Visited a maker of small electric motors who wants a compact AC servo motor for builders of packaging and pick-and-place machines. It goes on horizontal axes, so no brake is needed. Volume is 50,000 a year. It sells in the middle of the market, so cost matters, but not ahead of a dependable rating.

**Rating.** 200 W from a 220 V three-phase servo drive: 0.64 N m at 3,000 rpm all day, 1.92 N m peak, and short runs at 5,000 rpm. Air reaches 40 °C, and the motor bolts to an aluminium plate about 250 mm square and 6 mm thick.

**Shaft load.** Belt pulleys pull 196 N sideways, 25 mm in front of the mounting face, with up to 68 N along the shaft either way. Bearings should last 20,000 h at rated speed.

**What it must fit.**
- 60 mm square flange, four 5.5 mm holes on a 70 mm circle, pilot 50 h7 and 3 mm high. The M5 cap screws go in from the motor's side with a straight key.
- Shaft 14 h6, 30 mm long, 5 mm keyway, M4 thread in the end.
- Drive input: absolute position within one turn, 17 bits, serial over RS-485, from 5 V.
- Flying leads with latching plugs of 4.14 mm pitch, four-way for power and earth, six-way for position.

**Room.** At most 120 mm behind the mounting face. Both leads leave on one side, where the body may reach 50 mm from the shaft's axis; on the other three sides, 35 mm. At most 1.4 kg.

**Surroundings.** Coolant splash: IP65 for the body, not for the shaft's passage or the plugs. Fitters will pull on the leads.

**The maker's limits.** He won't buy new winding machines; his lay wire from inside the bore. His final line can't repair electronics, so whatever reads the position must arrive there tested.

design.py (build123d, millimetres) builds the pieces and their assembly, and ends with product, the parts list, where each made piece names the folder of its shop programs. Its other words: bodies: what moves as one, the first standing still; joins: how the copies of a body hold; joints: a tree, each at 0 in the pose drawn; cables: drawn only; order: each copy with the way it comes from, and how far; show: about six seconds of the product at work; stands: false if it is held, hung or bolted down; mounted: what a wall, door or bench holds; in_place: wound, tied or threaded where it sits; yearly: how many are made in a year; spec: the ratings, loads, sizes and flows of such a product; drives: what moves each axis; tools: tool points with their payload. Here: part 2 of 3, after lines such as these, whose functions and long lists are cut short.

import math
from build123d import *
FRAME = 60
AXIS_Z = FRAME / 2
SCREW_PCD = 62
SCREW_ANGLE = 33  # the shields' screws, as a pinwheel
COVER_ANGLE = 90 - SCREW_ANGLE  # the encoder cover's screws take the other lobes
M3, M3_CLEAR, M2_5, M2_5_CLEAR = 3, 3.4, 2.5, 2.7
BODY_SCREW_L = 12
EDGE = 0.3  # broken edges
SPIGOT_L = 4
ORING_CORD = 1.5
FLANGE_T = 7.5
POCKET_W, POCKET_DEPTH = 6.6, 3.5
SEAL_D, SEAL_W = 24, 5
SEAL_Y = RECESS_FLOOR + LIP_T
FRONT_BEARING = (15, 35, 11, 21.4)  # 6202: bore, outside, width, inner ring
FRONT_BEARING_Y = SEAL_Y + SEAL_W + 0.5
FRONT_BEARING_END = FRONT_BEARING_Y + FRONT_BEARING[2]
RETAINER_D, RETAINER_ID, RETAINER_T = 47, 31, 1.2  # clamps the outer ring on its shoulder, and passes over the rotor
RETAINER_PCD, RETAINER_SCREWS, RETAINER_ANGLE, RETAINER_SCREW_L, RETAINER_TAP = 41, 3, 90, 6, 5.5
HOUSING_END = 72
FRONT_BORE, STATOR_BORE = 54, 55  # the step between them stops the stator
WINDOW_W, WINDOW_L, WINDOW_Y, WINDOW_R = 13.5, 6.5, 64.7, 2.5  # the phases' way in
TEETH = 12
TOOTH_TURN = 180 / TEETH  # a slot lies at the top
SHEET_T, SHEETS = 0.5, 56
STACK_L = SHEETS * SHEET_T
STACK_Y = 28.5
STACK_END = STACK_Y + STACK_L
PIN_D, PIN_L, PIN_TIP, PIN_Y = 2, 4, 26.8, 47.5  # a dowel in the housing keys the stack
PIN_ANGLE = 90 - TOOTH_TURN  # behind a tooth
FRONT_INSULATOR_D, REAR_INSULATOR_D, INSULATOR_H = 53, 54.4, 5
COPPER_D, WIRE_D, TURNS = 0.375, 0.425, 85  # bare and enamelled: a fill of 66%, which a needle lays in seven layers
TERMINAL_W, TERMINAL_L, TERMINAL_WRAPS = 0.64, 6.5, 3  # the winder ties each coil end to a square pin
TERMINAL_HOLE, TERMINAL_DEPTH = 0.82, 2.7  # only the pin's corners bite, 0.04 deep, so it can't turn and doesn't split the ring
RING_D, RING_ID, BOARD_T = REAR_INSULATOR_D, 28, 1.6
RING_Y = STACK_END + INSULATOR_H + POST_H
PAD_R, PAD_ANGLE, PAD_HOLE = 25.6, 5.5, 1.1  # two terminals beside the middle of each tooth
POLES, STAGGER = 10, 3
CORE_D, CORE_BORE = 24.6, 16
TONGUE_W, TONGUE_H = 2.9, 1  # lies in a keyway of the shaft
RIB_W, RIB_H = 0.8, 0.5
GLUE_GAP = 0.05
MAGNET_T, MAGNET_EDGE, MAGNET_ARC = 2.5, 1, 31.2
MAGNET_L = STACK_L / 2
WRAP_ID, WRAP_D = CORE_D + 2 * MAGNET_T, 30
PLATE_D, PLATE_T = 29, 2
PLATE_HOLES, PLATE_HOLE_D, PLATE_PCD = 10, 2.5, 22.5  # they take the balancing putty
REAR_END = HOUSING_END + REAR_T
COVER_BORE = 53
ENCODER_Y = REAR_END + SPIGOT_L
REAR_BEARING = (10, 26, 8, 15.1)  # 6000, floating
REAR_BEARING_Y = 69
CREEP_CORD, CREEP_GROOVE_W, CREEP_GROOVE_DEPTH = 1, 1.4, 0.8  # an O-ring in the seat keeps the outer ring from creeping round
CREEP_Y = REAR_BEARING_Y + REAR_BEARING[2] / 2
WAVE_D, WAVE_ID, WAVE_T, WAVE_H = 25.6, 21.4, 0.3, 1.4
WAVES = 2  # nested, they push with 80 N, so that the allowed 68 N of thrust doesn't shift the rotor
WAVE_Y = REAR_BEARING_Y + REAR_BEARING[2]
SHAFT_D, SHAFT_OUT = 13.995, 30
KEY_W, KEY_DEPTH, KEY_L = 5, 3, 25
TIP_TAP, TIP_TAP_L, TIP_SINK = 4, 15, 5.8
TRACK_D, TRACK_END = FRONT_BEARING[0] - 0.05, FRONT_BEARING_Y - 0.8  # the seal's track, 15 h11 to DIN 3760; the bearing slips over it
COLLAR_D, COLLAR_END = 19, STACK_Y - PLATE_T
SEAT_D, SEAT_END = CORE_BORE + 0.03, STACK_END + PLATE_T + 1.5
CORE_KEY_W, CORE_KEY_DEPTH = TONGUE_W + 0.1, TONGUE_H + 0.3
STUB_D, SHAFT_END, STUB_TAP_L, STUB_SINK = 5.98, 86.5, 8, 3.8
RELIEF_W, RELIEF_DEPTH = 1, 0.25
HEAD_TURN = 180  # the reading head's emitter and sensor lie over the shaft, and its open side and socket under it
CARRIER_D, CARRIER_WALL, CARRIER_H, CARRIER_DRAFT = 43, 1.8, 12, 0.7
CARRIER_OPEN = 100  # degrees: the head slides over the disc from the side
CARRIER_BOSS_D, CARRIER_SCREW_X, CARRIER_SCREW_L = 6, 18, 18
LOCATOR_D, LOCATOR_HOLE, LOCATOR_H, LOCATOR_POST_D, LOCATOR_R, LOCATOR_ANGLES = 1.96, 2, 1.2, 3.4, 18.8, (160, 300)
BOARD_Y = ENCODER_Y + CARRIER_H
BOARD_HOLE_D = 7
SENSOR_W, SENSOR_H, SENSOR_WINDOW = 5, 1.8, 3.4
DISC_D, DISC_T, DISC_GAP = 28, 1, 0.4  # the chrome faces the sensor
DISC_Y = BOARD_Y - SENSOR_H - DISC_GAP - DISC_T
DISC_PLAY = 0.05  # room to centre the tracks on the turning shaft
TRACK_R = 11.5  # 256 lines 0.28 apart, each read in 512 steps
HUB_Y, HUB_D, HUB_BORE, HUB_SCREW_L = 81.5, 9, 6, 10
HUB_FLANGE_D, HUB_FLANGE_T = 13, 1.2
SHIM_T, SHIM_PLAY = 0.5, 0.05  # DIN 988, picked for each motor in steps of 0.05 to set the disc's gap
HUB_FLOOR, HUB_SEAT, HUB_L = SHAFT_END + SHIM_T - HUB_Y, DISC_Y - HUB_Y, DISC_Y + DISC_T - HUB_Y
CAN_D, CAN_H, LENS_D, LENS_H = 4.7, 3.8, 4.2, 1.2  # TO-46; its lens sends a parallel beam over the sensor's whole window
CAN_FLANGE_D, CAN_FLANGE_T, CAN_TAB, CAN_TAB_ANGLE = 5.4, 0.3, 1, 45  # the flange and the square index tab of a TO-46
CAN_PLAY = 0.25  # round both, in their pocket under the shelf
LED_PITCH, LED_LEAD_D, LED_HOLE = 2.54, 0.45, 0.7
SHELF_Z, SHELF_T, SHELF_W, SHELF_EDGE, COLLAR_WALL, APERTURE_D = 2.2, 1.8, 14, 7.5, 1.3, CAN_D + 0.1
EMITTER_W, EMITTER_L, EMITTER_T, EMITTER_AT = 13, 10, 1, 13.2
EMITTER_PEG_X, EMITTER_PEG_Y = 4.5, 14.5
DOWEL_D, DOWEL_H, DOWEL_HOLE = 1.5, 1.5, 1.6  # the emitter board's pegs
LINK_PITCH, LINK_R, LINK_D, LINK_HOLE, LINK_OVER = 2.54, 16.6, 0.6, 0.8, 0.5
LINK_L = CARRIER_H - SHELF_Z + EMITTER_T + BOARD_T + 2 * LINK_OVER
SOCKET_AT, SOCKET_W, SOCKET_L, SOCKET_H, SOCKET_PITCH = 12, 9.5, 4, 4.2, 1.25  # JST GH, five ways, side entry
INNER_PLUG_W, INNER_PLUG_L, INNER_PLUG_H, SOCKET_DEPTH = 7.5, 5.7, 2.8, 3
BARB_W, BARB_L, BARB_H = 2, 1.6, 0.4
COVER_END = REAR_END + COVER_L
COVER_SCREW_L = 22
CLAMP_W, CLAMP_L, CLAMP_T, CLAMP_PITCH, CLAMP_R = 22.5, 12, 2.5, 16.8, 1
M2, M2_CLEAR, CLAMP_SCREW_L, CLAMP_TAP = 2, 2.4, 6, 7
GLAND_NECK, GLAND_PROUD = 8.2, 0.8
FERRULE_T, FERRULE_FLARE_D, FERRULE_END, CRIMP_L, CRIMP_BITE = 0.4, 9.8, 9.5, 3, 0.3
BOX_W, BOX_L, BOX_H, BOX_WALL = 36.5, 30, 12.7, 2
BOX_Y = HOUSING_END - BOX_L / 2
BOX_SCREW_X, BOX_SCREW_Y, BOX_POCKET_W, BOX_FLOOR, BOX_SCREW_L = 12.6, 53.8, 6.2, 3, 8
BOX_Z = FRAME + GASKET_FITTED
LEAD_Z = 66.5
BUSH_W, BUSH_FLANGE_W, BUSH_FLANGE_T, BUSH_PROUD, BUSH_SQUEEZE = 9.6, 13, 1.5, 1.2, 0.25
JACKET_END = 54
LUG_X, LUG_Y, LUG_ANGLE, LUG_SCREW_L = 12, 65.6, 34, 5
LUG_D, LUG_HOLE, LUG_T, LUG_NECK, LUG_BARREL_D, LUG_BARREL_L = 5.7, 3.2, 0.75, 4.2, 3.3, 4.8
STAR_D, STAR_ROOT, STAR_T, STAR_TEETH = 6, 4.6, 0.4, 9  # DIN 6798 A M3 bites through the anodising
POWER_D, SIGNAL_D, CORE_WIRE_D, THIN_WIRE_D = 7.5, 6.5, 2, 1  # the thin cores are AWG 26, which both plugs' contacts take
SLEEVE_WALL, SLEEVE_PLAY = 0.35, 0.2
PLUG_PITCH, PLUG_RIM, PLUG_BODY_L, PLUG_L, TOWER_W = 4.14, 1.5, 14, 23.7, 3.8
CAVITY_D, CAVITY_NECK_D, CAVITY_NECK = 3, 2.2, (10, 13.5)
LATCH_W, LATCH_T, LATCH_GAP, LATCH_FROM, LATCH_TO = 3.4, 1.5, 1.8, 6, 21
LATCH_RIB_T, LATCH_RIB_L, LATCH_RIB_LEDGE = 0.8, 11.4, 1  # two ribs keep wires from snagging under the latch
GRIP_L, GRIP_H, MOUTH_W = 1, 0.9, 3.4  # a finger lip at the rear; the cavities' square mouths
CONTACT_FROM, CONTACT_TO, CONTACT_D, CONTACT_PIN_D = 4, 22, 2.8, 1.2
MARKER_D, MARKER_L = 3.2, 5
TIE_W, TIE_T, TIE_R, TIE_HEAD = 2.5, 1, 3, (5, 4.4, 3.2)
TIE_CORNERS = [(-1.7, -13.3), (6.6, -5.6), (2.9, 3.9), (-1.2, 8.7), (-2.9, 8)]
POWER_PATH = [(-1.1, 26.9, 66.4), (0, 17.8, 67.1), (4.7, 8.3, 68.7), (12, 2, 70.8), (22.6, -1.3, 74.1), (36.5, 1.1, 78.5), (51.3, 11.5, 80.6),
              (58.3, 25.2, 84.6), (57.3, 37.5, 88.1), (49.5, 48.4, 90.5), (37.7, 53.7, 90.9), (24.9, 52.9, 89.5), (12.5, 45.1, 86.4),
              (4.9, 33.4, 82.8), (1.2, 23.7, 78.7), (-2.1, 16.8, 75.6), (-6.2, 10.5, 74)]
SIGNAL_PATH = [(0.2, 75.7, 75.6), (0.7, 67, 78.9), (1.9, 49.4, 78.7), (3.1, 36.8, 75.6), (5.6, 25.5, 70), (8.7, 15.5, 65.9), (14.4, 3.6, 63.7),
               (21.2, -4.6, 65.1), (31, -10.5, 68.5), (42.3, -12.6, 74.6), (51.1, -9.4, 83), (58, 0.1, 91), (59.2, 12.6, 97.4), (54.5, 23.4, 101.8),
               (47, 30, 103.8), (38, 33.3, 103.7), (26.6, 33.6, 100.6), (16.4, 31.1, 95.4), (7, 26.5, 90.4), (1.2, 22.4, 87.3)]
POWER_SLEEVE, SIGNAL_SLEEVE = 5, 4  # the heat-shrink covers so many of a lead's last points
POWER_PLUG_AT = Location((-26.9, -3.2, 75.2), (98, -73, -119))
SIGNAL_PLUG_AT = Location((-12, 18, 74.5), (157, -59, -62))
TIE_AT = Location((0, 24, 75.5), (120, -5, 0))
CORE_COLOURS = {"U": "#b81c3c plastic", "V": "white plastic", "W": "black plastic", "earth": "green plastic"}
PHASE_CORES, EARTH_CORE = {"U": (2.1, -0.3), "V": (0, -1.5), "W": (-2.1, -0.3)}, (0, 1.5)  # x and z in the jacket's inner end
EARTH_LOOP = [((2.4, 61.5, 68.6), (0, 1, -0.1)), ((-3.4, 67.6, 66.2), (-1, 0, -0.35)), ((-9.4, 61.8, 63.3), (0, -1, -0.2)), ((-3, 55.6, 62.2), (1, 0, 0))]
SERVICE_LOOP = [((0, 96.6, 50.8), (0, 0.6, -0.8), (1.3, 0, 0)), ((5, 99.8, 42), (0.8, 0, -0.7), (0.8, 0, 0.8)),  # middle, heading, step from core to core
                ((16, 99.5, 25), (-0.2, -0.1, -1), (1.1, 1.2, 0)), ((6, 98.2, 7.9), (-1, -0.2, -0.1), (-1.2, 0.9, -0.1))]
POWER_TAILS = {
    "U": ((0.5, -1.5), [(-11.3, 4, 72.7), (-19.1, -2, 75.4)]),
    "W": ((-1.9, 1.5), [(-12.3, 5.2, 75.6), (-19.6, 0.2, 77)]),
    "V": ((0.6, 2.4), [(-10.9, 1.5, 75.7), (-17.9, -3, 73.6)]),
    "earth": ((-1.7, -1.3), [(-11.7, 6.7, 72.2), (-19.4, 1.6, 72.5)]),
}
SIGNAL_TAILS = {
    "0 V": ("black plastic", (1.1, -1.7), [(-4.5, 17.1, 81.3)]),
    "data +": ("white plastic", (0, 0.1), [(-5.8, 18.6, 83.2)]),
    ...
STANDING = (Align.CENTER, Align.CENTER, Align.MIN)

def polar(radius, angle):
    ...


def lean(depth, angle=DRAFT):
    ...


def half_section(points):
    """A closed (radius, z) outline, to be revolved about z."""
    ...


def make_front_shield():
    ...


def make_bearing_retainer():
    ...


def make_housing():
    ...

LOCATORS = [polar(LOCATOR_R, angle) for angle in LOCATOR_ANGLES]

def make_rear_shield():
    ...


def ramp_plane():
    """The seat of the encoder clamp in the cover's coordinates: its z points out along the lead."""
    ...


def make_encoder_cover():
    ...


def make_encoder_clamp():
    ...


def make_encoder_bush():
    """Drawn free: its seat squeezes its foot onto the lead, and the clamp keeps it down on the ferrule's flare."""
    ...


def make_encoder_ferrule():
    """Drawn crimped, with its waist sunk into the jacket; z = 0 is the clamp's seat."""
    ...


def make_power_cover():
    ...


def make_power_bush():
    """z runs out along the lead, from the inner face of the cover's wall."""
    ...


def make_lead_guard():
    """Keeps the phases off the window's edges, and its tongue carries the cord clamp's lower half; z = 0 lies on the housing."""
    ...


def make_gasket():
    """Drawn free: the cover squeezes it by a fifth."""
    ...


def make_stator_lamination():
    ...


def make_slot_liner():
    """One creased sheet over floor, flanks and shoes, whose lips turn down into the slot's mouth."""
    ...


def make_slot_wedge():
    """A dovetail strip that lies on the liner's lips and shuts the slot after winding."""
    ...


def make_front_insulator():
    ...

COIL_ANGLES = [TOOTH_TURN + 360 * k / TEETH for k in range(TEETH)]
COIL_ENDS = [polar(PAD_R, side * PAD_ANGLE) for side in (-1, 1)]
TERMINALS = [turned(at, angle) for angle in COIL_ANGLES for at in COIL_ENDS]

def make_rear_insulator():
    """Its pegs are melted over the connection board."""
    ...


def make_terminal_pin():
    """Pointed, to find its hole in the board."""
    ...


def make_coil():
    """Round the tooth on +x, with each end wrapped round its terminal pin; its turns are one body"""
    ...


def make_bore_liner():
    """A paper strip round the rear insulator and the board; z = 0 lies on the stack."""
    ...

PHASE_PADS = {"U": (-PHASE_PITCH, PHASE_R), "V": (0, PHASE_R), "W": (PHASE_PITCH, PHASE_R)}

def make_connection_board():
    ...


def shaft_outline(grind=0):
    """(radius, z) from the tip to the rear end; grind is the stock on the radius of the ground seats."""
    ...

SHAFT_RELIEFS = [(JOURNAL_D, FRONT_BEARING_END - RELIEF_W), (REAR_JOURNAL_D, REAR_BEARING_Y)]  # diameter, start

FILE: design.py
def make_shaft():
    with BuildPart() as shaft:
        revolve(half_section([(0, -SHAFT_OUT), *shaft_outline(), (0, SHAFT_END)]), Axis.Z)
        for d, start in SHAFT_RELIEFS:
            r = d / 2 - RELIEF_DEPTH
            revolve(half_section([(r, start), (d, start), (d, start + RELIEF_W), (r, start + RELIEF_W)]), Axis.Z, mode=Mode.SUBTRACT)
        with BuildSketch(Plane.XZ.offset(KEY_DEPTH - SHAFT_D / 2)):
            with Locations((0, -SHAFT_OUT)):
                SlotOverall(2 * KEY_L, KEY_W, rotation=90)
        extrude(amount=-KEY_DEPTH, mode=Mode.SUBTRACT)
        with BuildSketch(Plane.XZ.offset(CORE_KEY_DEPTH - SEAT_D / 2)):
            with Locations((0, (STACK_Y + SEAT_END) / 2)):
                SlotCenterToCenter(SEAT_END - STACK_Y, CORE_KEY_W, rotation=90)
        extrude(amount=-KEY_DEPTH, mode=Mode.SUBTRACT)
        with Locations(Plane.XY.offset(-SHAFT_OUT).reverse()):
            CounterSinkHole(TIP_TAP / 2, TIP_SINK / 2, TIP_TAP_L, 60)
        with Locations((0, 0, SHAFT_END)):
            CounterSinkHole(M3 / 2, STUB_SINK / 2, STUB_TAP_L, 60)
    return shaft.part


def make_rotor_lamination():
    """The ribs stand half the stagger off the tongue, so that turning a sheet over gives the second row."""
    with BuildPart() as sheet:
        with BuildSketch():
            Circle(CORE_D / 2)
            with PolarLocations(CORE_D / 2, POLES, 180 / POLES - STAGGER / 2):
                Rectangle(2 * RIB_H, RIB_W)  # ribs space the magnets
            Circle(CORE_BORE / 2, mode=Mode.SUBTRACT)
            with Locations((0, CORE_BORE / 2)):
                Rectangle(TONGUE_W, 2 * TONGUE_H)
        extrude(amount=SHEET_T)
    return sheet.part


def make_magnet():
    """A loaf whose thin edges make the field nearly sinusoidal."""
    inner, half = CORE_D / 2 + GLUE_GAP, MAGNET_ARC / 2
    with BuildPart() as magnet:
        with BuildSketch():
            with BuildLine():
                back = ThreePointArc(polar(inner, -half), (inner, 0), polar(inner, half))
                face = ThreePointArc(polar(inner + MAGNET_EDGE, -half), (WRAP_ID / 2, 0), polar(inner + MAGNET_EDGE, half))
                Line(back @ 0, face @ 0)
                Line(back @ 1, face @ 1)
            make_face()
        extrude(amount=MAGNET_L)
    return magnet.part


def tube(d, bore, length):
    with BuildPart() as ring:
        with BuildSketch():
            Circle(d / 2)
            Circle(bore / 2, mode=Mode.SUBTRACT)
        extrude(amount=length)
    return ring.part


def make_magnet_wrap():
    return tube(WRAP_D, WRAP_ID, STACK_L)


def make_balance_plate():
    with BuildPart() as plate:
        add(tube(PLATE_D, CORE_BORE, PLATE_T))
        with PolarLocations(PLATE_PCD / 2, PLATE_HOLES):
            Hole(PLATE_HOLE_D / 2)
    return plate.part


# ---- Encoder

def make_encoder_hub():
    """z = 0 is its open end. The screw clamps its end wall and the shim on the shaft's end: 0.5 N m against the disc's 0.02."""
    r, bore, floor, seat, end = HUB_D / 2, HUB_BORE / 2, HUB_FLOOR, HUB_SEAT, HUB_L
    with BuildPart() as hub:
        revolve(half_section([(bore + EDGE, 0), (r - EDGE, 0), (r, EDGE), (r, seat - HUB_FLANGE_T), (HUB_FLANGE_D / 2, seat - HUB_FLANGE_T),
                              (HUB_FLANGE_D / 2, seat), (r, seat), (r, end - EDGE), (r - EDGE, end), (M3_CLEAR / 2, end), (M3_CLEAR / 2, floor),
                              (bore, floor), (bore, EDGE)]), Axis.Z)
    return hub.part


def make_hub_shim():
    return tube(HUB_BORE - SHIM_PLAY, M3 + SHIM_PLAY, SHIM_T)


def make_code_disc():
    return tube(DISC_D, HUB_D + 2 * DISC_PLAY, DISC_T)


EMITTER_PEGS = [(side * EMITTER_PEG_X, -EMITTER_PEG_Y) for side in (-1, 1)]
LINK_PINS = [(side * LINK_PITCH / 2, -LINK_R) for side in (-1, 1)]
LED_LEADS = [(side * LED_PITCH / 2, -TRACK_R) for side in (-1, 1)]


def carrier_post(d):
    """Widest at the shelf, where the mould parts inside the carrier."""
    with BuildPart() as post:
        revolve(half_section([(0, 0), (d / 2 - lean(SHELF_Z, CARRIER_DRAFT), 0), (d / 2, SHELF_Z),
                              (d / 2 - lean(CARRIER_H - SHELF_Z, CARRIER_DRAFT), CARRIER_H), (0, CARRIER_H)]), Axis.Z)
    return post.part


def can_flange(play=0):
    """The emitter's flange with its tab, or with play the pocket that takes it one way only."""
    with BuildPart() as flange:
        with BuildSketch():
            Circle(CAN_FLANGE_D / 2 + play)
            with PolarLocations(CAN_FLANGE_D / 2, 1, CAN_TAB_ANGLE):
                Rectangle(2 * (CAN_TAB + play), CAN_TAB + 2 * play)
        extrude(amount=CAN_FLANGE_T + play)
    return flange.part


def make_encoder_carrier():
    """A horseshoe between shield and board, open toward +y, with a shelf whose collar aims the emitter at the sensor."""
    inner, upper = CARRIER_D / 2 - CARRIER_WALL, CARRIER_H - SHELF_Z
    boss, post, pocket = carrier_post(CARRIER_BOSS_D), carrier_post(LOCATOR_POST_D), can_flange(CAN_PLAY)
    with BuildPart() as carrier:
        Cone(CARRIER_D / 2, CARRIER_D / 2 - lean(CARRIER_H, CARRIER_DRAFT), CARRIER_H, align=STANDING)
        revolve(half_section([(0, 0), (inner + lean(SHELF_Z, CARRIER_DRAFT), 0), (inner, SHELF_Z), (inner + lean(upper, CARRIER_DRAFT), CARRIER_H),
                              (0, CARRIER_H)]), Axis.Z, mode=Mode.SUBTRACT)
        with BuildSketch(Plane.XY.offset(SHELF_Z)) as opening:
            Polygon((0, 0), polar(CARRIER_D, 90 - CARRIER_OPEN / 2), polar(CARRIER_D, 90 + CARRIER_OPEN / 2), align=None)
        extrude(amount=upper, taper=-CARRIER_DRAFT, mode=Mode.SUBTRACT)
        extrude(opening.sketch, -SHELF_Z, mode=Mode.SUBTRACT)
        with PolarLocations(CARRIER_SCREW_X, 2):
            add(boss)
            Cone(M2_5_CLEAR / 2, M2_5_CLEAR / 2 + lean(CARRIER_H, CARRIER_DRAFT), CARRIER_H, align=STANDING, mode=Mode.SUBTRACT)
        with BuildSketch(Plane.XY.offset(SHELF_Z)):
            Circle(inner + CARRIER_WALL / 2)
            with Locations((0, -SHELF_EDGE)):
                Rectangle(SHELF_W, CARRIER_D, align=(Align.CENTER, Align.MAX), mode=Mode.INTERSECT)
            with Locations(*LINK_PINS):
                Circle(DOWEL_HOLE / 2 - 0.1, mode=Mode.SUBTRACT)
        extrude(amount=SHELF_T)
        with Locations((0, -TRACK_R, SHELF_Z)):
            Cylinder(APERTURE_D / 2 + COLLAR_WALL, CAN_H, align=STANDING)
            Cone(APERTURE_D / 2, APERTURE_D / 2 + lean(CAN_H, CARRIER_DRAFT), CAN_H, align=STANDING, mode=Mode.SUBTRACT)
            add(pocket, mode=Mode.SUBTRACT)
        with BuildSketch(Plane.XY.offset(SHELF_Z)):
            with Locations(*EMITTER_PEGS):
                Circle(DOWEL_D / 2)
        extrude(amount=-DOWEL_H)
        with Locations(*LOCATORS):
            add(post)
        with Locations(*[(x, y, -LOCATOR_H) for x, y in LOCATORS]):
            Cylinder(LOCATOR_D / 2, CARRIER_H + LOCATOR_H + BOARD_T, align=STANDING)
        ends = carrier.edges().group_by(Axis.Z)
        chamfer(ends[0] + ends[-1], EDGE)
    return carrier.part


def make_emitter_board():
    """Drawn about the shaft's axis, like the carrier."""
    with BuildPart() as board:
        with BuildSketch():
            with Locations((0, -EMITTER_AT)):
                Rectangle(EMITTER_W, EMITTER_L)
            with Locations(*EMITTER_PEGS):
                Circle(DOWEL_HOLE / 2, mode=Mode.SUBTRACT)
            with Locations(*LINK_PINS):
                Circle(LINK_HOLE / 2, mode=Mode.SUBTRACT)
            with Locations(*LED_LEADS):
                Circle(LED_HOLE / 2, mode=Mode.SUBTRACT)
        extrude(amount=EMITTER_T)
    return board.part


def make_encoder_board():
    with BuildPart() as board:
        add(tube(CARRIER_D, BOARD_HOLE_D, BOARD_T))
        with PolarLocations(CARRIER_SCREW_X, 2):
            Hole(M2_5_CLEAR / 2)
        with Locations(*LINK_PINS):
            Hole(LINK_HOLE / 2)
        with Locations(*LOCATORS):
            Hole(LOCATOR_HOLE / 2)
    return board.part


def make_link_pin():
    with BuildPart() as pin:
        with BuildSketch():
            Circle(LINK_D / 2)
        extrude(amount=LINK_L)
    return pin.part


def make_emitter():
    """An infrared diode at the focus of a glass lens, in a metal can; z = 0 lies on its board."""
    with BuildPart() as diode:
        Cylinder(CAN_D / 2, CAN_H, align=STANDING)
        add(can_flange())
        with BuildSketch(Plane.XZ):
            with BuildLine():
                edge, top = (LENS_D / 2, CAN_H), (0, CAN_H + LENS_H)
                TangentArc(top, edge, tangent=(1, 0))
                Polyline(edge, (0, CAN_H), top)
            make_face()
        revolve(axis=Axis.Z)
        with GridLocations(LED_PITCH, 0, 2, 1):
            Cylinder(LED_LEAD_D / 2, EMITTER_T + LINK_OVER, align=(Align.CENTER, Align.CENTER, Align.MAX))
    return diode.part


def make_sensor():
    """Its photodiodes are shaped to the tracks and so are their own mask."""
    with BuildPart() as chip:
        Box(SENSOR_W, SENSOR_W, SENSOR_H, align=(Align.CENTER, Align.CENTER, Align.MAX))
        with Locations((0, 0, -SENSOR_H)):
            Box(SENSOR_WINDOW, SENSOR_WINDOW, 0.1, mode=Mode.SUBTRACT)
    return chip.part


def make_socket():
    """Its mouth faces +y; the plug's latch catches in the window in its roof."""
    with BuildPart() as socket:
        Box(SOCKET_W, SOCKET_L, SOCKET_H, align=STANDING)
        with Locations((0, SOCKET_L / 2, SOCKET_H / 2)):
            Box(INNER_PLUG_W, 2 * SOCKET_DEPTH, INNER_PLUG_H, mode=Mode.SUBTRACT)
        with Locations((0, 0, SOCKET_H / 2)):
            Box(BARB_W + 0.2, BARB_L + 0.1, SOCKET_H, align=STANDING, mode=Mode.SUBTRACT)
    return socket.part


def make_inner_plug():
    with BuildPart() as plug:
        with Locations((0, SOCKET_L / 2 - SOCKET_DEPTH, SOCKET_H / 2)):
            Box(INNER_PLUG_W, INNER_PLUG_L, INNER_PLUG_H, align=(Align.CENTER, Align.MIN, Align.CENTER))
        with BuildSketch(Plane.YZ):
            top = (SOCKET_H + INNER_PLUG_H) / 2
            Polygon((-BARB_L / 2, top), (BARB_L / 2, top), (BARB_L / 2, top + BARB_H), align=None)
        extrude(amount=BARB_W / 2, both=True)
    return plug.part


# ---- Standard parts

def make_inner_ring(bearing):
    bore, outside, width, ring = bearing
    with BuildPart() as inner:
        add(tube(ring, bore, width))
        chamfer(inner.edges().filter_by(GeomType.CIRCLE).group_by(SortBy.RADIUS)[0], EDGE)
        with Locations((0, 0, width / 2)):
            Torus((bore + outside) / 4, (outside - bore) / 6, mode=Mode.SUBTRACT)  # the raceway
    return inner.part


def make_outer_ring(bearing):
    bore, outside, width, ring = bearing
    with BuildPart() as outer:
        add(tube(outside, ring + 0.6, width))
        chamfer(outer.edges().filter_by(GeomType.CIRCLE).group_by(SortBy.RADIUS)[-1], EDGE)
        with Locations((0, 0, width / 2)):
            Torus((bore + outside) / 4, (outside - bore) / 6 - 0.02)  # the track of the balls
    return outer.part


def make_shaft_seal():
    """Its closed side lies on z = 0; the lip is drawn as it sits on the shaft."""
    r, room = TRACK_D / 2, (SEAL_D - TRACK_D) / 2
    ring = [(0.93, 0), (1, 0.1), (1, 0.9), (0.93, 1), (0.76, 1), (0.72, 0.95), (0.72, 0.28)]
    lip = [(0.3, 0.28), (0.25, 0.42), (0.3, 0.56), (0.4, 0.6), (0.4, 0.72), (0.36, 0.88), (0.3, 0.95), (0.23, 0.95), (0, 0.72), (0.15, 0.28), (0.06, 0)]
    with BuildPart() as seal:
        revolve(half_section([(r + a * room, b * SEAL_W) for a, b in ring] + [(r + a * SEAL_W, b * SEAL_W) for a, b in lip]), Axis.Z)
    return seal.part


def make_wave_washer():
    """At its working height, where it pushes with 40 N; free, it stands 3.2 high."""
    wave = (WAVE_H - WAVE_T) / 2
    rims = [Edge.make_spline([(*polar(d / 2, a), wave + wave * math.cos(math.radians(3 * a))) for a in range(0, 360, 10)], periodic=True)
            for d in (WAVE_ID, WAVE_D)]
    with BuildPart() as washer:
        extrude(Face.make_surface_from_curves(*rims), amount=WAVE_T, dir=(0, 0, 1))
    return washer.part


def make_o_ring(bore):
    """The ring for a spigot in that bore."""
    with BuildPart() as ring:
        Torus((bore - ORING_CORD) / 2, ORING_CORD / 2)
    return ring.part


def make_creep_ring():
    with BuildPart() as ring:
        Torus((REAR_BEARING[1] + CREEP_CORD) / 2, CREEP_CORD / 2)
    return ring.part


def make_cap_screw(d, length):
    """ISO 4762."""
    head, key = {M2_5: (4.5, 2), M3: (5.5, 2.5)}[d]
    with BuildPart() as screw:
        revolve(half_section([(0, -length), (0.38 * d, -length), (d / 2, 0.12 * d - length), (d / 2, 0), (head / 2, 0), (head / 2, 0.9 * d),
                              (0.46 * head, d), (0, d)]), Axis.Z)
        with BuildSketch(Plane.XY.offset(d)):
            RegularPolygon(key / 2, 6, major_radius=False)
        extrude(amount=-0.55 * d, mode=Mode.SUBTRACT)
    return screw.part


def make_button_screw(d, length):
    """ISO 7380."""
    head, high, key = {M2_5: (4.7, 1.4, 1.5)}[d]
    with BuildPart() as screw:
        with BuildSketch(Plane.XZ):
            with BuildLine():
                rim, crown = (head / 2, 0.15 * high), (0.2 * head, high)
                Polyline(crown, (0, high), (0, -length), (0.38 * d, -length), (d / 2, 0.12 * d - length), (d / 2, 0), (head / 2, 0), rim)
                RadiusArc(rim, crown, -0.6 * head)
            make_face()
        revolve(axis=Axis.Z)
        with BuildSketch(Plane.XY.offset(high)):
            RegularPolygon(key / 2, 6, major_radius=False)
        extrude(amount=-0.65 * high, mode=Mode.SUBTRACT)
    return screw.part


def make_pan_screw(d, length):
    """ISO 7045, cross recess."""
    head, high = {M2: (4, 1.6), M3: (5.6, 2.4)}[d]
    with BuildPart() as screw:
        revolve(half_section([(0, -length), (0.38 * d, -length), (d / 2, 0.12 * d - length), (d / 2, 0), (head / 2, 0), (head / 2, high), (0, high)]), Axis.Z)
        fillet(screw.edges().group_by(Axis.Z)[-1], 0.55 * high)
        with BuildSketch(Plane.XY.offset(high)):
            Rectangle(0.55 * head, 0.13 * head)
            Rectangle(0.13 * head, 0.55 * head)
        extrude(amount=-0.6 * high, mode=Mode.SUBTRACT)
    return screw.part


def make_stator_pin():
    """ISO 2338, m6."""
    with BuildPart() as pin:
        Cylinder((PIN_D + 0.01) / 2, PIN_L, align=STANDING)
        chamfer(pin.edges().filter_by(GeomType.CIRCLE), 0.15)
    return pin.part


def make_star_washer():
    """Its twisted teeth are drawn pressed flat"""
    with BuildPart() as washer:
        with BuildSketch():
            Circle(STAR_D / 2)
            Circle(LUG_HOLE / 2, mode=Mode.SUBTRACT)
            with PolarLocations(STAR_D / 2, STAR_TEETH):
                Rectangle(STAR_D - STAR_ROOT, STAR_T, mode=Mode.SUBTRACT)
        extrude(amount=STAR_T)
    return washer.part


def make_earth_lug():
    """The wire leaves along +x."""
    with BuildPart() as lug:
        with BuildSketch():
            Circle(LUG_D / 2)
            Rectangle(LUG_NECK + 0.6, 0.85 * LUG_BARREL_D, align=(Align.MIN, Align.CENTER))
            Circle(LUG_HOLE / 2, mode=Mode.SUBTRACT)
        extrude(amount=LUG_T)
        with BuildSketch(Plane.YZ.offset(LUG_NECK)):
            with Locations((0, LUG_BARREL_D / 2)):
                Circle(LUG_BARREL_D / 2)
                Circle(CORE_WIRE_D / 2, mode=Mode.SUBTRACT)
        extrude(amount=LUG_BARREL_L)
    return lug.part


# ---- Plugs and what sits on the leads

def cavities(columns):
    return [((i - (columns - 1) / 2) * PLUG_PITCH, side * PLUG_PITCH / 2) for i in range(columns) for side in (1, -1)]


def make_plug(columns):
    """Two rows of cavities. The wires enter at z = 0, and the latch rocks on a foot on the +y side."""
    wide, high = columns * PLUG_PITCH + PLUG_RIM, 2 * PLUG_PITCH + PLUG_RIM
    under, over = high / 2 + LATCH_GAP, high / 2 + LATCH_GAP + LATCH_T
    with BuildPart() as plug:
        with BuildSketch():
            RectangleRounded(wide, high, 0.5)
        extrude(amount=PLUG_BODY_L)
        with BuildSketch(Plane.XY.offset(PLUG_BODY_L)):
            with Locations(*cavities(columns)):
                RectangleRounded(TOWER_W, TOWER_W, 0.6)
        extrude(amount=PLUG_L - PLUG_BODY_L)
        with BuildSketch(Plane.YZ):
            foot, hook = PLUG_BODY_L - 1, LATCH_TO - 3.5
            Polygon((high / 2, foot - 1.6), (under, foot - 1.6), (under, LATCH_FROM), (over + 0.5, LATCH_FROM), (over + 0.5, LATCH_FROM + 0.8),
                    (over, LATCH_FROM + 1.2), (over, LATCH_TO - 1), (over - 0.8, LATCH_TO), (under, LATCH_TO), (under - 1.2, hook + 0.8),
                    (under - 1.2, hook), (under, hook), (under, foot), (high / 2, foot), align=None)
        extrude(amount=LATCH_W / 2, both=True)
        with Locations((0, high / 2, 0)):
            with GridLocations(wide - 2 * LATCH_RIB_LEDGE - LATCH_RIB_T, 0, 2, 1):
                Box(LATCH_RIB_T, LATCH_GAP, LATCH_RIB_L, align=(Align.CENTER, Align.MIN, Align.MIN))
        with Locations((0, -high / 2, 0)):
            Box(wide - 2 * GRIP_L, GRIP_H, GRIP_L, align=(Align.CENTER, Align.MAX, Align.MIN))
        wide_r, neck_r = CAVITY_D / 2, CAVITY_NECK_D / 2
        cavity = revolve(half_section([(0, 0), (wide_r, 0), (wide_r, CAVITY_NECK[0]), (neck_r, CAVITY_NECK[0]), (neck_r, CAVITY_NECK[1]),
                                       (wide_r, CAVITY_NECK[1]), (wide_r, PLUG_L), (0, PLUG_L)]), Axis.Z, mode=Mode.PRIVATE)
        with Locations(*cavities(columns)):
            add(cavity, mode=Mode.SUBTRACT)
            Box(MOUTH_W, MOUTH_W, CONTACT_FROM, align=STANDING, mode=Mode.SUBTRACT)
    return plug.part


def make_contact():
    """A crimp pin whose lances catch behind the neck of its cavity."""
    r, waist, pin = CONTACT_D / 2, CAVITY_NECK_D / 2 - 0.05, CONTACT_PIN_D / 2
    with BuildPart() as contact:
        revolve(half_section([(0, CONTACT_FROM), (r, CONTACT_FROM), (r, CAVITY_NECK[0]), (waist, CAVITY_NECK[0]), (waist, CAVITY_NECK[1]),
                              (r + 0.05, CAVITY_NECK[1]), (pin, CAVITY_NECK[1] + 3), (pin, CONTACT_TO - 0.6), (pin / 2, CONTACT_TO), (0, CONTACT_TO)]), Axis.Z)
    return contact.part


def headings(points, first=None, last=None):
    """The direction of a lead at each of its points."""
    points = [Vector(p) for p in points]
    steps = [b - a for a, b in zip(points, points[1:])]
    inner = [(a.normalized() * b.length + b.normalized() * a.length).normalized() for a, b in zip(steps, steps[1:])]
    first = Vector(first) if first is not None else 2 * steps[0].normalized() - inner[0]
    last = Vector(last) if last is not None else 2 * steps[-1].normalized() - inner[-1]
    return [first.normalized(), *inner, last.normalized()]


def make_sleeve(path, d, count):
    """Heat-shrink over the end of a lead's jacket; its origin is that end."""
    points = [Vector(p) - Vector(path[-1]) for p in path[-count:]]
    ways = headings(path)[-count:]
    with BuildPart() as sleeve:
        with BuildLine():
            Spline(*points, tangents=ways)
        with BuildSketch(Plane(points[0], z_dir=ways[0])):
            Circle((d + SLEEVE_PLAY) / 2 + SLEEVE_WALL)
            Circle((d + SLEEVE_PLAY) / 2, mode=Mode.SUBTRACT)
        sweep()
    return sleeve.part


def make_marker():
    return tube(MARKER_D, CORE_WIRE_D + SLEEVE_PLAY, MARKER_L)


def make_cable_tie():
    """Closed round both loops, which run along z; its tail is cut at the head."""
    with BuildSketch() as bundle:
        Polygon(*TIE_CORNERS, align=None)
        offset(amount=TIE_R)
    with BuildPart() as tie:
        with BuildSketch():
            offset(bundle.sketch, TIE_T)
            add(bundle.sketch, mode=Mode.SUBTRACT)
        extrude(amount=TIE_W / 2, both=True)
        x, y = max(TIE_CORNERS, key=lambda p: p[1])
        long, wide, high = TIE_HEAD
        with Locations(Location((x, y, 0), (0, 0, -10)) * Pos(-0.5, TIE_R + high / 2, 0)):
            Box(long, high, wide)
            with Locations((0, high / 2, 0)):
                Box(2.5 * TIE_T, high, TIE_W + 0.5, mode=Mode.SUBTRACT)
            with Locations((-TIE_T / 2, high / 4, 0)):
                Box(TIE_T, high, TIE_W)
    return tie.part


# ---- Places

def on_axis(y, turn=0, forward=False):
    """On the shaft's axis, y behind the flange, with z to the rear (or forward) and turned about it."""
    place = Plane((0, y, AXIS_Z), (-1, 0, 0), (0, 1, 0)).location * Rot(0, 0, turn)
    return place * Rot(0, 180, 0) if forward else place


def on_circle(y, radius, first, count, forward=False):
    return [on_axis(y, first + 360 * k / count) * Pos(radius, 0, 0) * Rot(0, 180 * forward, 0) for k in range(count)]


RAMP_AT = on_axis(REAR_END) * ramp_plane().location
LUG_AT = Location((LUG_X, LUG_Y, FRAME + STAR_T), (0, 0, -90 - LUG_ANGLE))
HEAD_AT = on_axis(ENCODER_Y, HEAD_TURN)
SOCKET_PLACE = HEAD_AT * Pos(0, SOCKET_AT, CARRIER_H + BOARD_T)
MARKER_AT = Plane((-6.5, 8.9, 76.3), z_dir=(-0.46, -0.89, -0.05)).location
POWER_WAYS = cavities(2)
SIGNAL_WAYS = cavities(3)[:5]

if __name__ == "__main__":
    stator_sheet, rotor_sheet, liner, coil, magnet = make_stator_lamination(), make_rotor_lamination(), make_slot_liner(), make_coil(), make_magnet()
    plate, link_pin, contact, wedge, terminal = make_balance_plate(), make_link_pin(), make_contact(), make_slot_wedge(), make_terminal_pin()
    wave_washer, retainer_screw = make_wave_washer(), make_button_screw(M2_5, RETAINER_SCREW_L)
    body_screw, cover_screw, carrier_screw = make_cap_screw(M3, BODY_SCREW_L), make_cap_screw(M3, COVER_SCREW_L), make_cap_screw(M2_5, CARRIER_SCREW_L)
    clamp_screw, outlet_screw = make_pan_screw(M2, CLAMP_SCREW_L), make_pan_screw(M3, BOX_SCREW_L)
    body_screws = on_circle(POCKET_DEPTH, SCREW_PCD / 2, SCREW_ANGLE, 4, True) + on_circle(REAR_END, SCREW_PCD / 2, SCREW_ANGLE, 4)
    retainer_screws = on_circle(FRONT_BEARING_END + RETAINER_T, RETAINER_PCD / 2, RETAINER_ANGLE, RETAINER_SCREWS)
    contacts = [POWER_PLUG_AT * Pos(*way) for way in POWER_WAYS] + [SIGNAL_PLUG_AT * Pos(*way) for way in SIGNAL_WAYS]
    rotor_places = [on_axis(STACK_Y + (k + 2 * k // SHEETS) * SHEET_T, forward=k >= SHEETS / 2) for k in range(SHEETS)]
    assembly = Compound(children=[
        on_axis(FLANGE_T) * make_housing(),  # Housing-1
        on_axis(0) * make_front_shield(),  # Front shield-1
        on_axis(HOUSING_END) * make_rear_shield(),  # Rear shield-1
        on_axis(REAR_END) * make_encoder_cover(),  # Encoder cover-1
        *[place * body_screw for place in body_screws],  # Body screw
        *[place * cover_screw for place in on_circle(COVER_END, SCREW_PCD / 2, COVER_ANGLE, 4)],  # Cover screw
        on_axis(FLANGE_T + SPIGOT_L / 2) * make_o_ring(FRONT_BORE),  # Front O ring-1
        on_axis(HOUSING_END - SPIGOT_L / 2) * make_o_ring(STATOR_BORE),  # Rear O ring-1
        on_axis(REAR_END + SPIGOT_L / 2) * make_o_ring(COVER_BORE),  # Cover O ring-1
        on_axis(SEAL_Y) * make_shaft_seal(),  # Shaft seal-1
        on_axis(FRONT_BEARING_Y) * make_outer_ring(FRONT_BEARING),  # Front bearing outer ring-1
        on_axis(FRONT_BEARING_Y) * make_inner_ring(FRONT_BEARING),  # Front bearing inner ring-1
        on_axis(FRONT_BEARING_END) * make_bearing_retainer(),  # Bearing retainer-1
        *[place * retainer_screw for place in retainer_screws],  # Retainer screw
        on_axis(REAR_BEARING_Y) * make_outer_ring(REAR_BEARING),  # Rear bearing outer ring-1
        on_axis(REAR_BEARING_Y) * make_inner_ring(REAR_BEARING),  # Rear bearing inner ring-1
        *[on_axis(WAVE_Y + k * WAVE_T) * wave_washer for k in range(WAVES)],  # Wave washer
        on_axis(CREEP_Y) * make_creep_ring(),  # Bearing O ring-1
        *[on_axis(STACK_Y + k * SHEET_T) * stator_sheet for k in range(SHEETS)],  # Stator lamination
        on_axis(PIN_Y, PIN_ANGLE) * Location((PIN_TIP, 0, 0), (0, 90, 0)) * make_stator_pin(),  # Stator pin-1
        *[on_axis(STACK_Y + STACK_L / 2, a - TOOTH_TURN) * liner for a in COIL_ANGLES],  # Slot liner
        on_axis(STACK_Y, forward=True) * make_front_insulator(),  # Front insulator-1
        on_axis(STACK_END) * make_rear_insulator(),  # Rear insulator-1
        *[on_axis(STACK_Y + STACK_L / 2, a) * coil for a in COIL_ANGLES],  # Coil
        *[on_axis(STACK_Y + STACK_L / 2, a - TOOTH_TURN) * wedge for a in COIL_ANGLES],  # Slot wedge
        *[on_axis(STACK_END + INSULATOR_H - TERMINAL_DEPTH, a) * Pos(*at) * terminal for a in COIL_ANGLES for at in COIL_ENDS],  # Terminal pin
        on_axis(RING_Y) * make_connection_board(),  # Connection board-1
        on_axis(STACK_END) * make_bore_liner(),  # Bore liner-1
        on_axis(0) * make_shaft(),  # Shaft-1
        *[on_axis(y) * plate for y in (COLLAR_END, STACK_END)],  # Balance plate
        *[place * rotor_sheet for place in rotor_places],  # Rotor lamination
        *[on_axis(STACK_Y + row * MAGNET_L, STAGGER * (row - 0.5) + 360 * k / POLES) * magnet for row in (0, 1) for k in range(POLES)],  # Magnet
        on_axis(STACK_Y) * make_magnet_wrap(),  # Magnet wrap-1
        on_axis(HUB_Y) * make_encoder_hub(),  # Encoder hub-1
        on_axis(DISC_Y) * make_code_disc(),  # Code disc-1
        on_axis(SHAFT_END) * make_hub_shim(),  # Hub shim-1
        on_axis(HUB_Y + HUB_L) * make_cap_screw(M3, HUB_SCREW_L),  # Hub screw-1
        HEAD_AT * make_encoder_carrier(),  # Encoder carrier-1
        HEAD_AT * Pos(0, 0, SHELF_Z - EMITTER_T) * make_emitter_board(),  # Emitter board-1
        HEAD_AT * Pos(0, -TRACK_R, SHELF_Z) * make_emitter(),  # Emitter-1
        *[HEAD_AT * Pos(*at, SHELF_Z - EMITTER_T - LINK_OVER) * link_pin for at in LINK_PINS],  # Link pin

        HEAD_AT * Pos(0, 0, CARRIER_H) * make_encoder_board(),  # Encoder board-1
        HEAD_AT * Pos(0, -TRACK_R, CARRIER_H) * make_sensor(),  # Optical sensor-1
        SOCKET_PLACE * make_socket(),  # Encoder socket-1
        SOCKET_PLACE * make_inner_plug(),  # Inner plug-1
        *[place * carrier_screw for place in on_circle(BOARD_Y + BOARD_T, CARRIER_SCREW_X, 0, 2)],  # Encoder screw
        RAMP_AT * make_encoder_ferrule(),  # Encoder ferrule-1
        RAMP_AT * make_encoder_bush(),  # Encoder bush-1
        RAMP_AT * make_encoder_clamp(),  # Encoder clamp-1
        *[RAMP_AT * Location((side * CLAMP_PITCH / 2, 0, CLAMP_T), (0, 0, 30)) * clamp_screw for side in (-1, 1)],  # Clamp screw
        Location((0, BOX_Y, FRAME)) * make_gasket(),  # Gasket-1
        Location((0, BOX_Y - BOX_L / 2 + BOX_WALL, LEAD_Z), (90, 0, 0)) * make_power_bush(),  # Power bush-1
        Location((0, BOX_Y, BOX_Z)) * make_power_cover(),  # Power cover-1
        *[Location((side * BOX_SCREW_X, BOX_SCREW_Y, BOX_Z + BOX_FLOOR)) * outlet_screw for side in (-1, 1)],  # Outlet screw
        Location((0, WINDOW_Y, FRAME)) * make_lead_guard(),  # Lead guard-1
        LUG_AT * Pos(0, 0, -STAR_T) * make_star_washer(),  # Earth washer-1
        LUG_AT * make_earth_lug(),  # Earth lug-1
        LUG_AT * Pos(0, 0, LUG_T) * make_pan_screw(M3, LUG_SCREW_L),  # Earth screw-1
        POWER_PLUG_AT * make_plug(2),  # Power plug-1
        SIGNAL_PLUG_AT * make_plug(3),  # Encoder plug-1
        *[place * contact for place in contacts],  # Contact
        Location(POWER_PATH[-1]) * make_sleeve(POWER_PATH, POWER_D, POWER_SLEEVE),  # Power sleeve-1
        Location(SIGNAL_PATH[-1]) * make_sleeve(SIGNAL_PATH, SIGNAL_D, SIGNAL_SLEEVE),  # Encoder sleeve-1
        MARKER_AT * make_marker(),  # Wire marker-1
        TIE_AT * make_cable_tie(),  # Cable tie-1
    ])


def copies(name, count):
    return [f"{name}-{k}" for k in range(1, count + 1)]


def made(folder, material, finish, **more):
    return {"folder": folder, "material": material, "finish": finish, **more}


def bought(name, material, finish, grams, **more):
    return {"bought": name, "material": material, "finish": finish, "grams": grams, **more}


def point(place, *at):
    return (place * Pos(*at)).position


def heading(place, *way):
    return point(place, *way) - place.position


def cable(d, finish, points, known):
    """known: the directions that are given, by the point's number."""
    ways = headings(points, known.get(0), known.get(-1))
    ways = [Vector(known.get(k, way)).normalized() for k, way in enumerate(ways)]
    return {"d": d, "finish": finish, "through": [["frame", list(Vector(p)), list(way)] for p, way in zip(points, ways)]}


def jacket_end(path):
    way = headings(path)[-1]
    return Plane(path[-1], x_dir=way.cross(Vector(0, 0, -1)), z_dir=way).location


def power_lead():
    """The jacket, and each core's two ends: in the outlet, and at the plug."""
    back, ahead, down = (0, 1, 0), (0, -1, 0), (0, 0, -1)
    wall = BOX_Y - BOX_L / 2
    start, end = Vector(0, JACKET_END, LEAD_Z), jacket_end(POWER_PATH)
    lead = [cable(POWER_D, "black rubber", [start, (0, wall - BUSH_PROUD, LEAD_Z), *POWER_PATH], {0: ahead, 1: ahead})]
    lie, bend = RING_Y + BOARD_T + CORE_WIRE_D / 2 + 0.2, 3.3 * CORE_WIRE_D
    for phase, (x, z) in PHASE_CORES.items():
        pad = point(on_axis(lie), *PHASE_PADS[phase], 0)
        between = (x, lie, AXIS_Z + PAD_R - TERMINAL_HOLE)  # the three pass side by side between two terminals
        way = [start + Vector(x, 0, z), (x, lie - bend, LEAD_Z + z), (x, lie, LEAD_Z + z - bend), between, pad]
        lead.append(cable(CORE_WIRE_D, CORE_COLOURS[phase], way, {0: back, 1: back, 2: down, 3: down}))
    crimp, inward = [point(LUG_AT, LUG_NECK + along, 0, LUG_BARREL_D / 2) for along in (LUG_BARREL_L, 1)], heading(LUG_AT, -1, 0, 0)
    loop, ways = zip(*EARTH_LOOP)
    lead.append(cable(CORE_WIRE_D, CORE_COLOURS["earth"], [start + Vector(EARTH_CORE[0], 0, EARTH_CORE[1]), *loop, *crimp],
                      dict(enumerate([back, *ways, inward, inward]))))
    into = heading(POWER_PLUG_AT, 0, 0, 1)
    for way, (core, (root, between)) in zip(POWER_WAYS, POWER_TAILS.items()):
        points = [point(end, *root, 0), *between, point(POWER_PLUG_AT, *way, 0), point(POWER_PLUG_AT, *way, CONTACT_FROM)]
        lead.append(cable(CORE_WIRE_D, CORE_COLOURS[core], points, {0: heading(end, 0, 0, 1), len(points) - 2: into, -1: into}))
    return lead


def signal_lead():
    """The jacket, and each core's two ends: at the inner plug, and at the outer one."""
    out, end, into = heading(RAMP_AT, 0, 0, 1), jacket_end(SIGNAL_PATH), heading(SIGNAL_PLUG_AT, 0, 0, 1)
    start = RAMP_AT * Pos(0, 0, -FERRULE_END - 1)
    lead = [cable(SIGNAL_D, "black rubber", [start.position, point(RAMP_AT, 0, 0, CLAMP_T + GLAND_PROUD), *SIGNAL_PATH], {0: out, 1: out})]
    for k, (way, (finish, root, between)) in enumerate(zip(SIGNAL_WAYS, SIGNAL_TAILS.values())):
        place = k - (len(SIGNAL_WAYS) - 1) / 2
        entry = point(SOCKET_PLACE, place * SOCKET_PITCH, SOCKET_L / 2 - SOCKET_DEPTH + INNER_PLUG_L, SOCKET_H / 2)
        loop = [Vector(middle) - Vector(step) * place for middle, _, step in SERVICE_LOOP]
        ways = [-out, *[way for _, way, _ in SERVICE_LOOP], heading(SOCKET_PLACE, 0, -1, 0)]
        lead.append(cable(THIN_WIRE_D, finish, [point(start, place * THIN_WIRE_D, 0, 0), *loop, entry], dict(enumerate(ways))))
        points = [point(end, *root, 0), *between, point(SIGNAL_PLUG_AT, *way, 0), point(SIGNAL_PLUG_AT, *way, CONTACT_FROM)]
        lead.append(cable(THIN_WIRE_D, finish, points, {0: heading(end, 0, 0, 1), len(points) - 2: into, -1: into}))
    return lead


def put(*names, way=(0, 1, 0), travel=40, **more):
    return {"put": list(names), "from": list(way), "travel": travel, **more}


FRONT, UP, OUTLET = (0, -1, 0), (0, 0, 1), heading(RAMP_AT, 0, 0, 1)
STATOR_SHEETS, ROTOR_SHEETS = copies("Stator lamination", SHEETS), copies("Rotor lamination", SHEETS)
COILS, LINERS, MAGNETS = copies("Coil", TEETH), copies("Slot liner", TEETH), copies("Magnet", 2 * POLES)
WEDGES, PINS, CLAMPING = copies("Slot wedge", TEETH), copies("Terminal pin", len(TERMINALS)), copies("Retainer screw", RETAINER_SCREWS)
BODY_SCREWS, CONTACTS = copies("Body screw", 8), copies("Contact", len(POWER_WAYS) + len(SIGNAL_WAYS))
LOCKED = [([*BODY_SCREWS, *copies("Outlet screw", 2)], "Housing-1"), ([*copies("Cover screw", 4), *copies("Encoder screw", 2)], "Rear shield-1"),
          (copies("Clamp screw", 2), "Encoder cover-1"), (["Hub screw-1"], "Shaft-1"), (CLAMPING, "Front shield-1")]

product = {
    "name": "AC servo motor, 60 mm flange, 200 W",
    "yearly": 50000,
    "pieces": {
        "Housing": made("housing", "aluminium 6063-T6", "#d4d4d2 anodised aluminium"),
        "Front shield": made("front_shield", "aluminium A380", "aluminium"),
        "Bearing retainer": made("bearing_retainer", "galvanised steel DX51D", "zinc steel"),
        "Rear shield": made("rear_shield", "aluminium A380", "aluminium"),
        "Encoder cover": made("encoder_cover", "aluminium A380", "black paint"),
        "Encoder clamp": made("encoder_clamp", "PBT-GF30 V0", "black plastic"),
        "Encoder bush": made("encoder_bush", "rubber NBR", "black rubber"),
        "Power cover": made("power_cover", "PBT-GF30 V0", "black plastic"),
        "Power bush": made("power_bush", "rubber NBR", "black rubber"),
        "Lead guard": made("lead_guard", "PBT-GF30 V0", "black plastic"),
        "Gasket": made("gasket", "rubber NBR", "black rubber"),
        "Stator lamination": made("stator_lamination", "electrical steel M400-50A", "grey steel"),
        "Front insulator": made("front_insulator", "PBT-GF30 V0", "#e8e4d4 plastic"),
        "Rear insulator": made("rear_insulator", "PBT-GF30 V0", "#e8e4d4 plastic", set=True),
        "Connection board": made("connection_board", "FR4", "green plastic"),
        "Shaft": made("shaft", "steel C45", "bright steel"),
        "Rotor lamination": made("rotor_lamination", "electrical steel M400-50A", "grey steel"),
        "Balance plate": made("balance_plate", "brass C260", "brass"),
        "Encoder hub": made("encoder_hub", "aluminium 6061-T6", "aluminium"),
        "Encoder carrier": made("encoder_carrier", "PPS-GF40", "black plastic"),
        "Encoder board": made("encoder_board", "FR4", "green plastic"),
        "Emitter board": made("emitter_board", "FR4", "green plastic"),
        "Coil": bought(f"enamelled copper wire {COPPER_D} mm, grade 2, 180 C, {TURNS} turns", "copper", "copper", 7.2),
        "Slot liner": bought("aramid slot paper 0.2 x 33, creased", "aramid paper", "#f0e8c8 plastic", 0.17),
        "Slot wedge": bought("dovetail slot wedge 4.9 x 0.8 x 33, glass polyester, class F", "glass polyester", "#d8d0b0 plastic", 0.2),
        "Bore liner": bought("adhesive aramid paper tape 0.2 x 11, notched", "aramid paper", "#f0e8c8 plastic", 0.35),
        "Terminal pin": bought(f"tinned bronze terminal pin {TERMINAL_W} square x {TERMINAL_L}", "phosphor bronze", "tin", 0.023),
        "Magnet": bought("NdFeB N42SH arc magnet 7.2 x 14 x 2.5, nickel plated", "neodymium", "nickel", 1.53),
        "Magnet wrap": bought("glass banding tape 0.2 x 28, resin impregnated", "glass fibre tape", "#c8b070 plastic", 0.9),
        # Ordered as 6202-2RZ/C3 and 6000-2RZ/C3: seals that don't rub, clearance for their m5 seats, and motor grease for 150 C
        # Balls, cage and seals count with the outer ring
        "Front bearing outer ring": {"bought": "BEARING 6202", "grams": 33},
        "Front bearing inner ring": {"bought": "BEARING 6202", "grams": 12},
        "Rear bearing outer ring": {"bought": "BEARING 6000", "grams": 14},
        "Rear bearing inner ring": {"bought": "BEARING 6000", "grams": 5},
        "Stator pin": {"bought": f"ISO2338 {PIN_D}x{PIN_L}"},
        "Shaft seal": bought("rotary shaft seal 15 x 24 x 5, type A, fkm", "rubber", "black rubber", 3),
        "Wave washer": bought("wave spring washer for bearing 6000, 25.6 x 21.4 x 0.3, 40 N", "spring steel", "bright steel", 0.365, flexible=True),
        "Front O ring": {"bought": "ORING 51x1.5"},
        "Rear O ring": {"bought": "ORING 52x1.5"},
        "Cover O ring": {"bought": "ORING 50x1.5"},
        "Bearing O ring": {"bought": "ORING 26x1"},
        "Retainer screw": {"bought": f"ISO7380 M2.5x{RETAINER_SCREW_L}", "finish": "blackened steel"},
        "Body screw": {"bought": f"ISO4762 M3x{BODY_SCREW_L}", "finish": "blackened steel"},
        "Cover screw": {"bought": f"ISO4762 M3x{COVER_SCREW_L}", "finish": "blackened steel"},
        "Hub screw": {"bought": f"ISO4762 M3x{HUB_SCREW_L}", "finish": "blackened steel"},
        "Hub shim": bought("shim ring 3 x 6 x 0.5, steel, DIN 988", "steel", "bright steel", 0.08),
        "Encoder screw": {"bought": f"ISO4762 M2.5x{CARRIER_SCREW_L}", "finish": "blackened steel"},
        "Clamp screw": {"bought": f"ISO7045 M2x{CLAMP_SCREW_L}", "finish": "blackened steel"},
        "Outlet screw": {"bought": f"ISO7045 M3x{BOX_SCREW_L}", "finish": "blackened steel"},
        "Earth screw": {"bought": f"ISO7045 M3x{LUG_SCREW_L}"},
        "Earth washer": bought("serrated lock washer DIN 6798 A M3, 3.2 x 6 x 0.4", "spring steel", "zinc steel", 0.05),
        "Earth lug": bought("bare crimp ring terminal M3, 0.5-1.5 mm2", "copper, tinned", "tin", 0.42),
        "Code disc": bought("encoder code disc 28 x 9.1 x 1, chrome on glass, nonius tracks of 256, 255 and 240 lines", "glass", "clear", 1.4),
        "Optical sensor": bought("optical encoder sensor chip, three-track nonius phased array, 5 x 5, 3.3 V 10 mA, 1 Vpp outputs, 125 C", "epoxy", "black plastic", 0.1),
        "Emitter": bought("collimated infrared LED for encoders, 850 nm, TO-46 lens can, 4 mm beam within 2 degrees, 50 mA, 125 C", "glass", "nickel", 0.25),
        "Link pin": bought(f"tinned brass link pin {LINK_D} x {LINK_L:.1f}", "brass", "tin", 0.03),
        "Encoder socket": bought("JST SM05B-GHS-TB board socket, 5 ways, 50 V 1 A", "pa66", "#ece4d0 plastic", 0.2),
        "Inner plug": bought("JST GHR-05V-S crimp plug, 5 ways, 50 V 1 A", "pbt", "white plastic", 0.15),
        "Power plug": bought("Mini-Universal MATE-N-LOK plug housing, 4 ways, 600 V 9 A", "pa66", "#cdb48c plastic", 1.5),
        "Encoder plug": bought("Mini-Universal MATE-N-LOK plug housing, 6 ways, 600 V 9 A", "pa66", "#dcc9a0 plastic", 2.2),
        "Contact": bought("Mini-Universal MATE-N-LOK crimp pin, 9 A", "brass, tinned", "tin", 0.2),
        "Encoder ferrule": bought("flared crimp ferrule for 6.5 mm cable, strain relief, 9.8 x 6.3", "brass, tinned", "tin", 0.5),
        # The sleeves and the tie sit tight on the leads, and the leads alone hold them; they are drawn with play
        "Power sleeve": bought("heat-shrink sleeve 12 / 6, polyolefin", "polyolefin", "black rubber", 0.3, flexible=True),
        "Encoder sleeve": bought("heat-shrink sleeve 10 / 5, polyolefin", "polyolefin", "black rubber", 0.3, flexible=True),
        "Wire marker": bought("wire marker sleeve for 2 mm wire", "pvc", "#e8a800 plastic", 0.04, flexible=True),
        "Cable tie": bought("cable tie 2.5 x 100, nylon, 80 N", "pa66", "black plastic", 0.3, flexible=True),
    },
    "bodies": {
        "frame": ["Housing-1"],
        "rotor": ["Shaft-1", *ROTOR_SHEETS, *MAGNETS, "Magnet wrap-1", "Balance plate-1", "Balance plate-2", "Front bearing inner ring-1",
                  "Rear bearing inner ring-1", "Encoder hub-1", "Code disc-1", "Hub shim-1", "Hub screw-1"],
    },
    "joins": [
        *[[a, b, "glue"] for a, b in zip(STATOR_SHEETS, STATOR_SHEETS[1:])],  # bonding varnish on the sheets, baked in the stack
        *[[sheet, "Housing-1", "press"] for sheet in STATOR_SHEETS],  # the housing is shrunk on
        ["Stator pin-1", "Housing-1", "press"],
        *[[liner, STATOR_SHEETS[0], "glue"] for liner in LINERS],  # varnish bonds them to every sheet
        ["Front insulator-1", STATOR_SHEETS[0], "glue"],
        ["Rear insulator-1", STATOR_SHEETS[-1], "glue"],
        *[[coil, "Rear insulator-1", "tie"] for coil in COILS],  # wound round the tooth and both insulators
        *[[wedge, liner, "glue"] for wedge, liner in zip(WEDGES, LINERS)],  # varnish
        *[[pin, "Rear insulator-1", "press"] for pin in PINS],
        *[[pin, other, "solder"] for k, pin in enumerate(PINS) for other in (COILS[k // 2], "Connection board-1")],
        ["Bore liner-1", "Rear insulator-1", "glue"],
        ["Rear insulator-1", "Connection board-1", "stake"],
        *[[sheet, "Shaft-1", "press"] for sheet in ROTOR_SHEETS],
        ["Balance plate-1", "Shaft-1", "press"],
        ["Balance plate-2", "Shaft-1", "press"],
        # Epoxy bonds each magnet to all the sheets under it, and the tape to all the magnets
        *[[magnet, ROTOR_SHEETS[k // POLES * SHEETS // 2 + SHEETS // 4], "glue"] for k, magnet in enumerate(MAGNETS)],
        ["Magnet wrap-1", MAGNETS[0], "glue"],
        ["Balance plate-1", ROTOR_SHEETS[0], "glue"],
        ["Balance plate-2", ROTOR_SHEETS[-1], "glue"],
        ["Front bearing inner ring-1", "Shaft-1", "press"],
        ["Rear bearing inner ring-1", "Shaft-1", "press"],
        ["Shaft seal-1", "Front shield-1", "press"],
        ["Code disc-1", "Encoder hub-1", "glue"],  # cured by ultraviolet light
        # Not glue but medium thread locker, which a key undoes; it also seals the outlet's two threads
        *[[screw, nut, "glue"] for screws, nut in LOCKED for screw in screws],
        ["Lead guard-1", "Housing-1", "glue"],  # silicone
        ["Emitter board-1", "Encoder carrier-1", "glue"],
        ["Emitter-1", "Emitter board-1", "solder"],
        *[[pin, board, "solder"] for pin in copies("Link pin", 2) for board in ("Emitter board-1", "Encoder board-1")],
        ["Optical sensor-1", "Encoder board-1", "solder"],
        ["Encoder socket-1", "Encoder board-1", "solder"],
        ["Inner plug-1", "Encoder socket-1", "snap"],
        *[[pin, "Power plug-1" if k < len(POWER_WAYS) else "Encoder plug-1", "snap"] for k, pin in enumerate(CONTACTS)],
    ],
    "joints": [{"name": "shaft", "type": "hinge", "on": "frame", "moves": "rotor", "at": [0, 0, AXIS_Z], "axis": [0, -1, 0]}],
    # 340 turns a phase give 0.45 N m/A with the magnets at 95 C; the shaft gives 0.64 N m at 1.55 A and 1.92 N m at 4.75 A; 5000 rpm at most
    # A phase has 4.4 ohms. The rating holds in air of 40 C, on an aluminium plate of 250 x 250 x 6
    "drives": [{"joint": "shaft", "by": ["Coil-1", "Magnet-1"], "rated": 0.64, "peak": 1.92, "speed": 30000, "brake": False}],
    "tools": [{"on": "Shaft-1", "at": [0, -25, AXIS_Z], "payload_kg": 20}],  # the allowed 196 N across the shaft, as a weight
    # Rails, all from the servo drive, which stands in the machine's cabinet and holds the fuses, the overload trip and the stop circuit:
    #   U, V, W: 220 V three-phase, 1.55 A rated, 4.75 A peak: power plug (9 A), 0.5 mm2 cores, connection board, terminal pins, coils in star
    #   earth: power plug, green core, lug on a serrated washer on the housing
    #   5 V, 0.1 A: encoder plug, encoder lead, inner plug, encoder board; its regulator gives 3.3 V to sensor and logic, and the link pins feed the emitter
    #   data: RS-485 pair from the encoder board, in the same lead with its shield
    # Each lead's cores run on through its jacket; only their bare ends are listed
    "cables": [*power_lead(), *signal_lead()],
    "order": [
        {"group": "terminals", "steps": [{"put": ["Rear insulator-1"]}, put(*PINS, travel=10)]},
        {"group": "stator", "steps": [
            {"put": STATOR_SHEETS[:1]},
            *[put(sheet, travel=5) for sheet in STATOR_SHEETS[1:]],
            put(*LINERS, travel=30),
            put("Front insulator-1", way=FRONT, travel=10),
            put("@terminals", travel=10),
            {"put": COILS, "in_place": "wound"},
            put(*WEDGES, way=FRONT, travel=40),
            put("Connection board-1", travel=10),
            {"put": ["Bore liner-1"], "in_place": "wound"}]},
        {"group": "rotor", "steps": [
            {"put": ["Shaft-1"]},
            # Each row's sheets are pressed on as one stack
            *[put(piece, travel=65) for piece in ("Balance plate-1", *ROTOR_SHEETS[:SHEETS // 2])],
            put(*MAGNETS[:POLES], travel=65),
            *[put(sheet, travel=65) for sheet in ROTOR_SHEETS[SHEETS // 2:]],
            put(*MAGNETS[POLES:], travel=65),
            put("Balance plate-2"),
            {"put": ["Magnet wrap-1"], "in_place": "wound"},
            # Each bearing is pressed on by its inner ring, with the shaft's other end on the anvil
            put("Front bearing inner ring-1", "Front bearing outer ring-1", way=FRONT, travel=55),
            put("Rear bearing inner ring-1", "Rear bearing outer ring-1", travel=25)]},
        {"group": "front", "steps": [
            {"put": ["Front shield-1"]},
            put("Shaft seal-1", travel=25),
            put("Front O ring-1", travel=20),
            # The shield is warmed, so that the outer ring slips in; a thin cone over the keyway leads the seal's lip onto its track
            put("@rotor", travel=60),
            put("Bearing retainer-1", travel=75),
            put(*CLAMPING, travel=15)]},
        {"group": "rear", "steps": [
            {"put": ["Rear shield-1"]},
            *[put(washer, way=FRONT, travel=15) for washer in reversed(copies("Wave washer", WAVES))],
            put("Bearing O ring-1", way=FRONT, travel=10),
            put("Rear O ring-1", way=FRONT, travel=10),
            put("Cover O ring-1", travel=10)]},
